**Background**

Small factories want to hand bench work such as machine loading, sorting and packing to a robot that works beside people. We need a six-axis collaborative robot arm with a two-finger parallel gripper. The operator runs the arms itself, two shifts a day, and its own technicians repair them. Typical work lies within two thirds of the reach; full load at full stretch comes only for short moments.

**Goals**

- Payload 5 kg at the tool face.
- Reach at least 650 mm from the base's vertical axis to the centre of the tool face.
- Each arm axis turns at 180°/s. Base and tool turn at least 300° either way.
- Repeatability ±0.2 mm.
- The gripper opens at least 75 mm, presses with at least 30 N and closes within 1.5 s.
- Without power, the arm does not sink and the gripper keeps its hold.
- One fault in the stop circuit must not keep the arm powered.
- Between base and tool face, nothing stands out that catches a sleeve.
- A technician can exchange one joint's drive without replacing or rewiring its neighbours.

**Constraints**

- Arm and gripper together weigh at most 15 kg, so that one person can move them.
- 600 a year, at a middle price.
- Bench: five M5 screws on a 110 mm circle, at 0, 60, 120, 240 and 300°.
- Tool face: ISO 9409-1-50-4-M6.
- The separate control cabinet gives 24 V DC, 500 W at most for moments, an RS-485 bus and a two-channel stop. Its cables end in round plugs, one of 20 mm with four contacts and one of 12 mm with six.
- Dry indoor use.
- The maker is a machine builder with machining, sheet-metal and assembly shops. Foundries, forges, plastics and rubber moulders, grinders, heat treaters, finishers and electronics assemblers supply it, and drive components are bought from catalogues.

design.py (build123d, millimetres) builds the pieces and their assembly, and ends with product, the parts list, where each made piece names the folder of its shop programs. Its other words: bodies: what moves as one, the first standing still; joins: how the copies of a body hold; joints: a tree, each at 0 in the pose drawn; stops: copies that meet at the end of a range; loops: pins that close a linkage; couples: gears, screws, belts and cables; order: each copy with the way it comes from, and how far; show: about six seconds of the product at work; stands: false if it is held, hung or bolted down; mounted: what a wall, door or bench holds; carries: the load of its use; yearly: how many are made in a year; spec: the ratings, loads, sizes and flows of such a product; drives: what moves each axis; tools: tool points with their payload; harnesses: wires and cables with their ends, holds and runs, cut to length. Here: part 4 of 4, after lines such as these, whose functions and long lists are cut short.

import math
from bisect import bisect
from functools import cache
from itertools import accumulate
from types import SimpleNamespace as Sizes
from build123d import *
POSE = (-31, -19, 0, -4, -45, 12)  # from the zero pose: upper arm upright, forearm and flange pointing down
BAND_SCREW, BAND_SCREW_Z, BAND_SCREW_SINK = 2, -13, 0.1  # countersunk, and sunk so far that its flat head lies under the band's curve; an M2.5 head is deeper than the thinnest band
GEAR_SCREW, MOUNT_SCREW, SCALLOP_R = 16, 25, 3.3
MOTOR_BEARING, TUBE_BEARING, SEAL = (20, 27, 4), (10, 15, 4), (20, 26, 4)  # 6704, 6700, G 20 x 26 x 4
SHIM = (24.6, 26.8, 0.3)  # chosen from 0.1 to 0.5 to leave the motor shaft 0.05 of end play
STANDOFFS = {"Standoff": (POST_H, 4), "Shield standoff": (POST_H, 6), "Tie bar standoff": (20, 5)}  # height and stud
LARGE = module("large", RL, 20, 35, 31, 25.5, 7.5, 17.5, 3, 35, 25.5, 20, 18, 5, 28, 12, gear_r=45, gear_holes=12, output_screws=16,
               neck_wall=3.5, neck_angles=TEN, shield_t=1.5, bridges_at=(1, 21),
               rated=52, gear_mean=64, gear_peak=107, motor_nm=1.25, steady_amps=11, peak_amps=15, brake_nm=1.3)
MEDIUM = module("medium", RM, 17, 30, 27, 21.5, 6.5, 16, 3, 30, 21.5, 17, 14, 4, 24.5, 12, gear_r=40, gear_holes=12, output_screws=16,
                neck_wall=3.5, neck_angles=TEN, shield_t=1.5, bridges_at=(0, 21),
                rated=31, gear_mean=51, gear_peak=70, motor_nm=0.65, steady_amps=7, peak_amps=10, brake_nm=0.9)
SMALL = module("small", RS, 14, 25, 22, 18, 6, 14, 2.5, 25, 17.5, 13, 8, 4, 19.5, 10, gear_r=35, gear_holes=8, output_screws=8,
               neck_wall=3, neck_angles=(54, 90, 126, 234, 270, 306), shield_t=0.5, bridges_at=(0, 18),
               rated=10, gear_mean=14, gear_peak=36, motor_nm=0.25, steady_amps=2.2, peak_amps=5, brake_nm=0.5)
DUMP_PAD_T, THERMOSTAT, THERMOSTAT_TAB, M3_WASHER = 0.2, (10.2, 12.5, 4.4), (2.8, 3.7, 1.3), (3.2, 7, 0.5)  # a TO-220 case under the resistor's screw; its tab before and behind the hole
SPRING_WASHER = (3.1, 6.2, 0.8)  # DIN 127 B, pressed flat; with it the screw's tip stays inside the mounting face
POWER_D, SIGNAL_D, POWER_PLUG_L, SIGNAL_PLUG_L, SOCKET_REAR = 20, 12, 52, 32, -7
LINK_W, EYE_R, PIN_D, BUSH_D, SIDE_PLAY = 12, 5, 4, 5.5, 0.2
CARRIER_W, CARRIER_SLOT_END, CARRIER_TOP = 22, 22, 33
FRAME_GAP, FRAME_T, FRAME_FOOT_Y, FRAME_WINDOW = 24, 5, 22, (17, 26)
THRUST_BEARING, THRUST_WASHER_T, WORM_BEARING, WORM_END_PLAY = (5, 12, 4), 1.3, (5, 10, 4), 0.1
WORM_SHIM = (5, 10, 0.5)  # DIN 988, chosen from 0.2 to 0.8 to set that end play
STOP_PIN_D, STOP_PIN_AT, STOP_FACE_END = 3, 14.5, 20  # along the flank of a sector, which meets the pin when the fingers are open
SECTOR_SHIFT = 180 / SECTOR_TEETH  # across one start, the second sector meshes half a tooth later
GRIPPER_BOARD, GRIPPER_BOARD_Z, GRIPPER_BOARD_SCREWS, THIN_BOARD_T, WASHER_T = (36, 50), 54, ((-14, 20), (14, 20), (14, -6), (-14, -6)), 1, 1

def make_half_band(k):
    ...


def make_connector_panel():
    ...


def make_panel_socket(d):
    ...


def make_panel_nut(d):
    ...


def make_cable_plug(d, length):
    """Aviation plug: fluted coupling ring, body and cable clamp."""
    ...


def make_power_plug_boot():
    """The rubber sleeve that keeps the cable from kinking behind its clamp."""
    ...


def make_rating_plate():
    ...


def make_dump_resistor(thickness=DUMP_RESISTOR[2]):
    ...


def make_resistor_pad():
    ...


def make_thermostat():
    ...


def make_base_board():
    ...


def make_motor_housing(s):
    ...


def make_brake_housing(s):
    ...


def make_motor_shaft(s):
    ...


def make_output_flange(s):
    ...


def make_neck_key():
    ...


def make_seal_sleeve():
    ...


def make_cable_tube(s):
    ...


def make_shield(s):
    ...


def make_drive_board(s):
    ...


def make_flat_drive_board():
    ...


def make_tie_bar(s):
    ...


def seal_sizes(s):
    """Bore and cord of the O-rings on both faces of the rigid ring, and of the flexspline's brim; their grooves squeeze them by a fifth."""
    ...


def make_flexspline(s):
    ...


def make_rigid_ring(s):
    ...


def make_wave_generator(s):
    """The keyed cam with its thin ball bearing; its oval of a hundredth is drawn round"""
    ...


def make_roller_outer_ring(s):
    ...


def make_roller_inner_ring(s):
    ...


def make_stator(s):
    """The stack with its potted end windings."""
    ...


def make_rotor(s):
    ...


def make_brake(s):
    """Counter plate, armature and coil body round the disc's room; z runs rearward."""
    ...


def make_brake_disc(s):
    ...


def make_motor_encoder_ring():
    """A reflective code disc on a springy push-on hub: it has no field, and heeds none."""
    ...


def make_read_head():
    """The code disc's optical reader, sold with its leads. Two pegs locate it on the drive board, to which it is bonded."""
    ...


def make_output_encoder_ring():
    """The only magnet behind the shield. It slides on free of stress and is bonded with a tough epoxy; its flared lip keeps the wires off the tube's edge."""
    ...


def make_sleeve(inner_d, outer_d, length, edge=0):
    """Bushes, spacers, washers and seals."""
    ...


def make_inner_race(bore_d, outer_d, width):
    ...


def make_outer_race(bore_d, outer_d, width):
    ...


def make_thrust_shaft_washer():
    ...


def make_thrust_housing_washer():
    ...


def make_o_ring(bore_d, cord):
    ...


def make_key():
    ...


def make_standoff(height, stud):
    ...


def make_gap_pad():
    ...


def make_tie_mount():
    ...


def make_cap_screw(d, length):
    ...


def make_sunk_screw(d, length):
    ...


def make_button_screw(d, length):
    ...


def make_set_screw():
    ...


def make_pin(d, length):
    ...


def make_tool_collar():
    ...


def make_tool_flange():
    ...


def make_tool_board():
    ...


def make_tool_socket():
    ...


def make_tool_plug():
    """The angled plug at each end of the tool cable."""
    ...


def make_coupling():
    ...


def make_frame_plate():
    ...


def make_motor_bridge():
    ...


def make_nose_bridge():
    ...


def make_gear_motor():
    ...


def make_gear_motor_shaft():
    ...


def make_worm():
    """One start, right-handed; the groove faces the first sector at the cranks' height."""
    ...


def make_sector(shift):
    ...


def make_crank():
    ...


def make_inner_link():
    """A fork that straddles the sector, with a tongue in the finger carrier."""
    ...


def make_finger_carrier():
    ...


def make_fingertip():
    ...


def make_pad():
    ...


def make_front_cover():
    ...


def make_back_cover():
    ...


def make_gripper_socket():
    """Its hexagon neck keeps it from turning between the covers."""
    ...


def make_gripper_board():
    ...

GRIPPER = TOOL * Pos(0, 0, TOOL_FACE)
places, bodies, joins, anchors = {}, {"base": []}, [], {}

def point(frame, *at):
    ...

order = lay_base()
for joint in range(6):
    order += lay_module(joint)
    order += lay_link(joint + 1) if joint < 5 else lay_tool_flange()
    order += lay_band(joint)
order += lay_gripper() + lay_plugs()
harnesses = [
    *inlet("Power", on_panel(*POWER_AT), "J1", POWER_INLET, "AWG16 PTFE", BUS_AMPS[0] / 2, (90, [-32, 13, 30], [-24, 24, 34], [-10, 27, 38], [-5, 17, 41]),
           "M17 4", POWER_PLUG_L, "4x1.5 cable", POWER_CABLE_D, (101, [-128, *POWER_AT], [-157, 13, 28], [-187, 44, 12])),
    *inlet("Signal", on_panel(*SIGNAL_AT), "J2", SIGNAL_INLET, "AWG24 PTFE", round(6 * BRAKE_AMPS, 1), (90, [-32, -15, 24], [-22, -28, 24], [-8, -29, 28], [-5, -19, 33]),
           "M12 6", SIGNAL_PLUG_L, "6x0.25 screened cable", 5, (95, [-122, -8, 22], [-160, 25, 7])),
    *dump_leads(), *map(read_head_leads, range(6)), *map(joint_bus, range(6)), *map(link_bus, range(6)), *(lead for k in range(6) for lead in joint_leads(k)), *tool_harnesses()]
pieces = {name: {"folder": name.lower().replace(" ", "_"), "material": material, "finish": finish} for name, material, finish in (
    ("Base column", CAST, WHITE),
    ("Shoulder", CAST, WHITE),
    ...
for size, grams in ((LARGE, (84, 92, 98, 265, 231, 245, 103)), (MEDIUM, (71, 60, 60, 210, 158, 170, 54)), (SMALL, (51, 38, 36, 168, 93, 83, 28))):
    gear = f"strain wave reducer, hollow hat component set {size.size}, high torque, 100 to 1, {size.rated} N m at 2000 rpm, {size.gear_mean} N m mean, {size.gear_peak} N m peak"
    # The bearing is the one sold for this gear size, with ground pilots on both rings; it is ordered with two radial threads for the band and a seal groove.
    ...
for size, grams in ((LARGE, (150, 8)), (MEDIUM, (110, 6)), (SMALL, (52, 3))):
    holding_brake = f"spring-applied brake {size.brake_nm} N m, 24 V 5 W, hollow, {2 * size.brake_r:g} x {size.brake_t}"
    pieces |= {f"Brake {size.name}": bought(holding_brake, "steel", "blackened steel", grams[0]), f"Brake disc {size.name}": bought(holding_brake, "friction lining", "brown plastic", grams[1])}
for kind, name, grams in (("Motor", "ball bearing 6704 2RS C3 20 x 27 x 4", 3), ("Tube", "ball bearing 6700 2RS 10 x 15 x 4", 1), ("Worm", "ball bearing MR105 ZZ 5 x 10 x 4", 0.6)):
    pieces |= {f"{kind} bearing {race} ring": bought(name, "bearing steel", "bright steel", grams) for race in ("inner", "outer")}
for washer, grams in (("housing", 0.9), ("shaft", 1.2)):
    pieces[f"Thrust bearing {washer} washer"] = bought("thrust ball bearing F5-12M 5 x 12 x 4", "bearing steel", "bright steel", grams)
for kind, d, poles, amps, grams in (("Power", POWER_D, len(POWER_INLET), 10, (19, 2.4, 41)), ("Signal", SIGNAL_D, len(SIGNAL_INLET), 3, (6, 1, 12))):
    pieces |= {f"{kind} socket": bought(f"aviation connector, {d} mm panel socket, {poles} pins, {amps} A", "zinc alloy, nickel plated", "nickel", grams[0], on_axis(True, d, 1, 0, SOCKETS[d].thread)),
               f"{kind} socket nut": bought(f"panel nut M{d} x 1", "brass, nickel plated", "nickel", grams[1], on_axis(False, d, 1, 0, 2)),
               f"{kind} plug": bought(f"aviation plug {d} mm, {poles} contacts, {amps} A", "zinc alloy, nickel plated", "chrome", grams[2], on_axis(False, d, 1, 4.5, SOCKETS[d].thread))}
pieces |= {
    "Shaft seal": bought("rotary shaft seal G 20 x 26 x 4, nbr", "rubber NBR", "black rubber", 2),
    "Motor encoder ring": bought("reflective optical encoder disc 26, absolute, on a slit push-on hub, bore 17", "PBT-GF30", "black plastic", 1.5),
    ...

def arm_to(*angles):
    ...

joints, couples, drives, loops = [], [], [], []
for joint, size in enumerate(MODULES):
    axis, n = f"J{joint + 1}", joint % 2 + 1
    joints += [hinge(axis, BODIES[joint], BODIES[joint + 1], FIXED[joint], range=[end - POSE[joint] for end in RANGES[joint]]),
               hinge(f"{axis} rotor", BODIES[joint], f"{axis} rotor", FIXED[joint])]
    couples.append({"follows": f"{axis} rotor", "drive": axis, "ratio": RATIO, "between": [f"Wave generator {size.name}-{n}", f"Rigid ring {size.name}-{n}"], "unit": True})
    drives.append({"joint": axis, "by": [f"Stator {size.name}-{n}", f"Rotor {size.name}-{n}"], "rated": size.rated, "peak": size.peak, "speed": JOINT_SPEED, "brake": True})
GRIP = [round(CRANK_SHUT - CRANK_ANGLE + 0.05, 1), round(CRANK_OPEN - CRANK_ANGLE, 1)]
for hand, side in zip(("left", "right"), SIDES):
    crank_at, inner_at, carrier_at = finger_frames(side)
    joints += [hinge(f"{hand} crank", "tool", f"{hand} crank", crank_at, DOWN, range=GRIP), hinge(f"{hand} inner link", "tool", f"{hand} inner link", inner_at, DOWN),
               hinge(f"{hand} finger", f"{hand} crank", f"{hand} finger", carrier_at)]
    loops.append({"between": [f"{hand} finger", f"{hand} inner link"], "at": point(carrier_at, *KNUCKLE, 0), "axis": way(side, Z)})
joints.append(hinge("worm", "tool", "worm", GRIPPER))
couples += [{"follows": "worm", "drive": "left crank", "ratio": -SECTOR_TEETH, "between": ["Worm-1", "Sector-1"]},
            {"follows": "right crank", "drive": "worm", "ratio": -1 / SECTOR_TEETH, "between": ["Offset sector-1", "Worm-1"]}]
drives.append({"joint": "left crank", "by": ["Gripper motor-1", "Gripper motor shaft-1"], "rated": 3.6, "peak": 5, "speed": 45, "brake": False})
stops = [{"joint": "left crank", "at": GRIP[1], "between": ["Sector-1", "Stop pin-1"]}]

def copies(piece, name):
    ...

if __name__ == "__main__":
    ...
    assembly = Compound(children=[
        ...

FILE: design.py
        *copies(make_connector_panel(), "Connector panel"),  # Connector panel
        *copies(make_rating_plate(), "Rating plate"),  # Rating plate
        *copies(make_base_board(), "Base board"),  # Base board
        *copies(make_half_band(0), "Band J1"),  # Band J1
        *copies(make_half_band(1), "Band J2"),  # Band J2
        *copies(make_half_band(2), "Band J3"),  # Band J3
        *copies(make_half_band(3), "Band J4"),  # Band J4
        *copies(make_half_band(4), "Band J5"),  # Band J5
        *copies(make_half_band(5), "Band J6"),  # Band J6
        *copies(make_motor_housing(LARGE), "Motor housing large"),  # Motor housing large
        *copies(make_motor_housing(MEDIUM), "Motor housing medium"),  # Motor housing medium
        *copies(make_motor_housing(SMALL), "Motor housing small"),  # Motor housing small
        *copies(make_brake_housing(LARGE), "Brake housing large"),  # Brake housing large
        *copies(make_brake_housing(MEDIUM), "Brake housing medium"),  # Brake housing medium
        *copies(make_brake_housing(SMALL), "Brake housing small"),  # Brake housing small
        *copies(make_motor_shaft(LARGE), "Motor shaft large"),  # Motor shaft large
        *copies(make_motor_shaft(MEDIUM), "Motor shaft medium"),  # Motor shaft medium
        *copies(make_motor_shaft(SMALL), "Motor shaft small"),  # Motor shaft small
        *copies(make_seal_sleeve(), "Seal sleeve"),  # Seal sleeve
        *copies(make_output_flange(LARGE), "Output flange large"),  # Output flange large
        *copies(make_output_flange(MEDIUM), "Output flange medium"),  # Output flange medium
        *copies(make_output_flange(SMALL), "Output flange small"),  # Output flange small
        *copies(make_cable_tube(LARGE), "Cable tube large"),  # Cable tube large
        *copies(make_cable_tube(MEDIUM), "Cable tube medium"),  # Cable tube medium
        *copies(make_cable_tube(SMALL), "Cable tube small"),  # Cable tube small
        *copies(make_shield(LARGE), "Shield large"),  # Shield large
        *copies(make_shield(MEDIUM), "Shield medium"),  # Shield medium
        *copies(make_shield(SMALL), "Shield small"),  # Shield small
        *copies(make_tie_bar(LARGE), "Tie bar large"),  # Tie bar large
        *copies(make_tie_bar(MEDIUM), "Tie bar medium"),  # Tie bar medium
        *copies(make_tie_bar(SMALL), "Tie bar small"),  # Tie bar small
        *copies(make_drive_board(LARGE), "Drive board large"),  # Drive board large
        *copies(make_drive_board(MEDIUM), "Drive board medium"),  # Drive board medium
        *copies(make_drive_board(SMALL), "Drive board small"),  # Drive board small
        *copies(make_flat_drive_board(), "Drive board flat"),  # Drive board flat
        *copies(make_tool_collar(), "Tool collar"),  # Tool collar
        *copies(make_tool_flange(), "Tool flange"),  # Tool flange
        *copies(make_tool_board(), "Tool board"),  # Tool board
        *copies(make_coupling(), "Coupling"),  # Coupling
        *copies(make_frame_plate(), "Frame plate"),  # Frame plate
        *copies(make_motor_bridge(), "Motor bridge"),  # Motor bridge
        *copies(make_nose_bridge(), "Nose bridge"),  # Nose bridge
        *copies(make_crank(), "Crank"),  # Crank
        *copies(make_inner_link(), "Inner link"),  # Inner link
        *copies(make_finger_carrier(), "Finger carrier"),  # Finger carrier
        *copies(make_fingertip(), "Fingertip"),  # Fingertip
        *copies(make_worm(), "Worm"),  # Worm
        *copies(make_sector(0), "Sector"),  # Sector
        *copies(make_sector(SECTOR_SHIFT), "Offset sector"),  # Offset sector
        *copies(make_pad(), "Pad"),  # Pad
        *copies(make_front_cover(), "Front cover"),  # Front cover
        *copies(make_back_cover(), "Back cover"),  # Back cover
        *copies(make_gripper_board(), "Gripper board"),  # Gripper board
        *copies(make_neck_key(), "Neck key"),  # Neck key
        *copies(make_flexspline(LARGE), "Flexspline large"),  # Flexspline large
        *copies(make_rigid_ring(LARGE), "Rigid ring large"),  # Rigid ring large
        *copies(make_wave_generator(LARGE), "Wave generator large"),  # Wave generator large
        *copies(make_roller_outer_ring(LARGE), "Roller bearing outer ring large"),  # Roller bearing outer ring large
        *copies(make_roller_inner_ring(LARGE), "Roller bearing inner ring large"),  # Roller bearing inner ring large
        *copies(make_stator(LARGE), "Stator large"),  # Stator large
        *copies(make_rotor(LARGE), "Rotor large"),  # Rotor large
        *copies(make_o_ring(*seal_sizes(LARGE)[0]), "Ring O-ring large"),  # Ring O-ring large
        *copies(make_o_ring(*seal_sizes(LARGE)[1]), "Brim O-ring large"),  # Brim O-ring large
        *copies(make_flexspline(MEDIUM), "Flexspline medium"),  # Flexspline medium
        *copies(make_rigid_ring(MEDIUM), "Rigid ring medium"),  # Rigid ring medium
        *copies(make_wave_generator(MEDIUM), "Wave generator medium"),  # Wave generator medium
        *copies(make_roller_outer_ring(MEDIUM), "Roller bearing outer ring medium"),  # Roller bearing outer ring medium
        *copies(make_roller_inner_ring(MEDIUM), "Roller bearing inner ring medium"),  # Roller bearing inner ring medium
        *copies(make_stator(MEDIUM), "Stator medium"),  # Stator medium
        *copies(make_rotor(MEDIUM), "Rotor medium"),  # Rotor medium
        *copies(make_o_ring(*seal_sizes(MEDIUM)[0]), "Ring O-ring medium"),  # Ring O-ring medium
        *copies(make_o_ring(*seal_sizes(MEDIUM)[1]), "Brim O-ring medium"),  # Brim O-ring medium
        *copies(make_flexspline(SMALL), "Flexspline small"),  # Flexspline small
        *copies(make_rigid_ring(SMALL), "Rigid ring small"),  # Rigid ring small
        *copies(make_wave_generator(SMALL), "Wave generator small"),  # Wave generator small
        *copies(make_roller_outer_ring(SMALL), "Roller bearing outer ring small"),  # Roller bearing outer ring small
        *copies(make_roller_inner_ring(SMALL), "Roller bearing inner ring small"),  # Roller bearing inner ring small
        *copies(make_stator(SMALL), "Stator small"),  # Stator small
        *copies(make_rotor(SMALL), "Rotor small"),  # Rotor small
        *copies(make_o_ring(*seal_sizes(SMALL)[0]), "Ring O-ring small"),  # Ring O-ring small
        *copies(make_o_ring(*seal_sizes(SMALL)[1]), "Brim O-ring small"),  # Brim O-ring small
        *copies(make_brake(LARGE), "Brake large"),  # Brake large
        *copies(make_brake_disc(LARGE), "Brake disc large"),  # Brake disc large
        *copies(make_brake(MEDIUM), "Brake medium"),  # Brake medium
        *copies(make_brake_disc(MEDIUM), "Brake disc medium"),  # Brake disc medium
        *copies(make_brake(SMALL), "Brake small"),  # Brake small
        *copies(make_brake_disc(SMALL), "Brake disc small"),  # Brake disc small
        *copies(make_inner_race(*MOTOR_BEARING), "Motor bearing inner ring"),  # Motor bearing inner ring
        *copies(make_outer_race(*MOTOR_BEARING), "Motor bearing outer ring"),  # Motor bearing outer ring
        *copies(make_inner_race(*TUBE_BEARING), "Tube bearing inner ring"),  # Tube bearing inner ring
        *copies(make_outer_race(*TUBE_BEARING), "Tube bearing outer ring"),  # Tube bearing outer ring
        *copies(make_inner_race(*WORM_BEARING), "Worm bearing inner ring"),  # Worm bearing inner ring
        *copies(make_outer_race(*WORM_BEARING), "Worm bearing outer ring"),  # Worm bearing outer ring
        *copies(make_thrust_housing_washer(), "Thrust bearing housing washer"),  # Thrust bearing housing washer
        *copies(make_thrust_shaft_washer(), "Thrust bearing shaft washer"),  # Thrust bearing shaft washer
        *copies(make_panel_socket(POWER_D), "Power socket"),  # Power socket
        *copies(make_panel_nut(POWER_D), "Power socket nut"),  # Power socket nut
        *copies(make_cable_plug(POWER_D, POWER_PLUG_L), "Power plug"),  # Power plug
        *copies(make_power_plug_boot(), "Power plug boot"),  # Power plug boot
        *copies(make_panel_socket(SIGNAL_D), "Signal socket"),  # Signal socket
        *copies(make_panel_nut(SIGNAL_D), "Signal socket nut"),  # Signal socket nut
        *copies(make_cable_plug(SIGNAL_D, SIGNAL_PLUG_L), "Signal plug"),  # Signal plug
        *copies(make_sleeve(*SEAL, 0.4), "Shaft seal"),  # Shaft seal
        *copies(make_motor_encoder_ring(), "Motor encoder ring"),  # Motor encoder ring
        *copies(make_read_head(), "Read head"),  # Read head
        *copies(make_output_encoder_ring(), "Output encoder ring"),  # Output encoder ring
        *copies(make_key(), "Key"),  # Key
        *copies(make_sleeve(*SHIM), "Bearing shim"),  # Bearing shim
        *copies(make_sleeve(*WORM_SHIM), "Worm shim"),  # Worm shim
        *copies(make_tie_mount(), "Tie mount"),  # Tie mount
        *copies(make_standoff(*STANDOFFS["Standoff"]), "Standoff"),  # Standoff
        *copies(make_standoff(*STANDOFFS["Shield standoff"]), "Shield standoff"),  # Shield standoff
        *copies(make_standoff(*STANDOFFS["Tie bar standoff"]), "Tie bar standoff"),  # Tie bar standoff
        *copies(make_gap_pad(), "Gap pad"),  # Gap pad
        *copies(make_dump_resistor(), "Dump resistor"),  # Dump resistor
        *copies(make_resistor_pad(), "Resistor pad"),  # Resistor pad
        *copies(make_thermostat(), "Thermostat"),  # Thermostat
        *copies(make_tool_socket(), "Tool socket"),  # Tool socket
        *copies(make_tool_plug(), "Tool plug"),  # Tool plug
        *copies(make_gripper_socket(), "Gripper socket"),  # Gripper socket
        *copies(make_gear_motor(), "Gripper motor"),  # Gripper motor
        *copies(make_gear_motor_shaft(), "Gripper motor shaft"),  # Gripper motor shaft
        *copies(make_sleeve(PIN_D + 0.04, BUSH_D, LINK_W), "Long bush"),  # Long bush
        *copies(make_sleeve(PIN_D + 0.04, BUSH_D, 6), "Short bush"),  # Short bush
        *copies(make_sleeve(PIN_D + 0.2, 7, (FRAME_GAP - LINK_W) / 2 - SIDE_PLAY), "Crank spacer"),  # Crank spacer
        *copies(make_sleeve(2.2, 4.5, WASHER_T), "Board washer"),  # Board washer
        *copies(make_pin(3, LINK_W), "Sector pin"),  # Sector pin
        *copies(make_pin(STOP_PIN_D, 32), "Stop pin"),  # Stop pin
        *copies(make_pin(PIN_D, 32), "Crank pin"),  # Crank pin
        *copies(make_pin(PIN_D, 12), "Stub pin"),  # Stub pin
        *copies(make_pin(PIN_D, CARRIER_W), "Knuckle pin"),  # Knuckle pin
        *copies(make_pin(6, 8), "Coupling dowel"),  # Coupling dowel
        *copies(make_cap_screw(3, GEAR_SCREW), "Gear screw"),  # Gear screw
        *copies(make_cap_screw(3, MOUNT_SCREW), "Mounting screw"),  # Mounting screw
        *copies(make_cap_screw(2, 10), "Brake screw"),  # Brake screw
        *copies(make_cap_screw(2, 6), "Small screw"),  # Small screw
        *copies(make_cap_screw(2.5, 8), "Collar screw"),  # Collar screw
        *copies(make_cap_screw(3, 12), "Resistor screw"),  # Resistor screw
        *copies(make_sleeve(*M3_WASHER), "Resistor washer"),  # Resistor washer
        *copies(make_sleeve(*SPRING_WASHER), "Resistor lock washer"),  # Resistor lock washer
        *copies(make_button_screw(6, 16), "Coupling screw"),  # Coupling screw
        *copies(make_sunk_screw(3, 8), "Neck screw"),  # Neck screw
        *copies(make_sunk_screw(3, 10), "Frame screw"),  # Frame screw
        *copies(make_sunk_screw(2.5, 6), "Brake housing screw"),  # Brake housing screw
        *copies(make_sunk_screw(BAND_SCREW, 5), "Band screw"),  # Band screw
        *copies(make_sunk_screw(4, 16), "Foot screw"),  # Foot screw
        *copies(make_button_screw(2.5, 5), "Button screw"),  # Button screw
        *copies(make_set_screw(), "Set screw"),  # Set screw
    ])

product = {
    "name": "Six-axis collaborative robot arm with two-finger gripper",
    "yearly": 600,
    "pieces": pieces, "bodies": bodies, "joins": joins, "joints": joints, "stops": stops, "loops": loops, "couples": couples, "drives": drives,
    "tools": [{"on": "Tool flange-1", "at": point(GRIPPER, 0, 0, 0), "payload_kg": 5}],
    "carries": [{"on": ["Tool flange-1"], "newtons": 49}],
    "harnesses": harnesses,
    "order": order,
    "show": [
        {"move": {**arm_to(-50, -5, -50, 0, 55, 0), "left crank": GRIP[1]}, "seconds": 1.1},
        {"move": arm_to(-50, 25, -52, 0, 27, 0), "seconds": 0.7},
        {"move": {"left crank": -18}, "seconds": 0.9},
        {"move": arm_to(-10, -25, -70, 70, 40, 90), "seconds": 1.2},
        {"move": arm_to(40, 25, -52, 0, 27, 90), "seconds": 1.2},
        {"move": {"left crank": GRIP[1]}, "seconds": 0.9},
        {"move": {**arm_to(*POSE), "left crank": 0}, "seconds": 1.2}],
    "stands": False, "mounted": ["Base flange-1"],
    "spec": {"grams": 13000, "volts": 24, "watts": 500, "mates": [["Tool flange-1", "PCD 50"], ["Base flange-1", "PCD 110"]]},  # arm 12.2 kg, gripper 0.8 kg
}
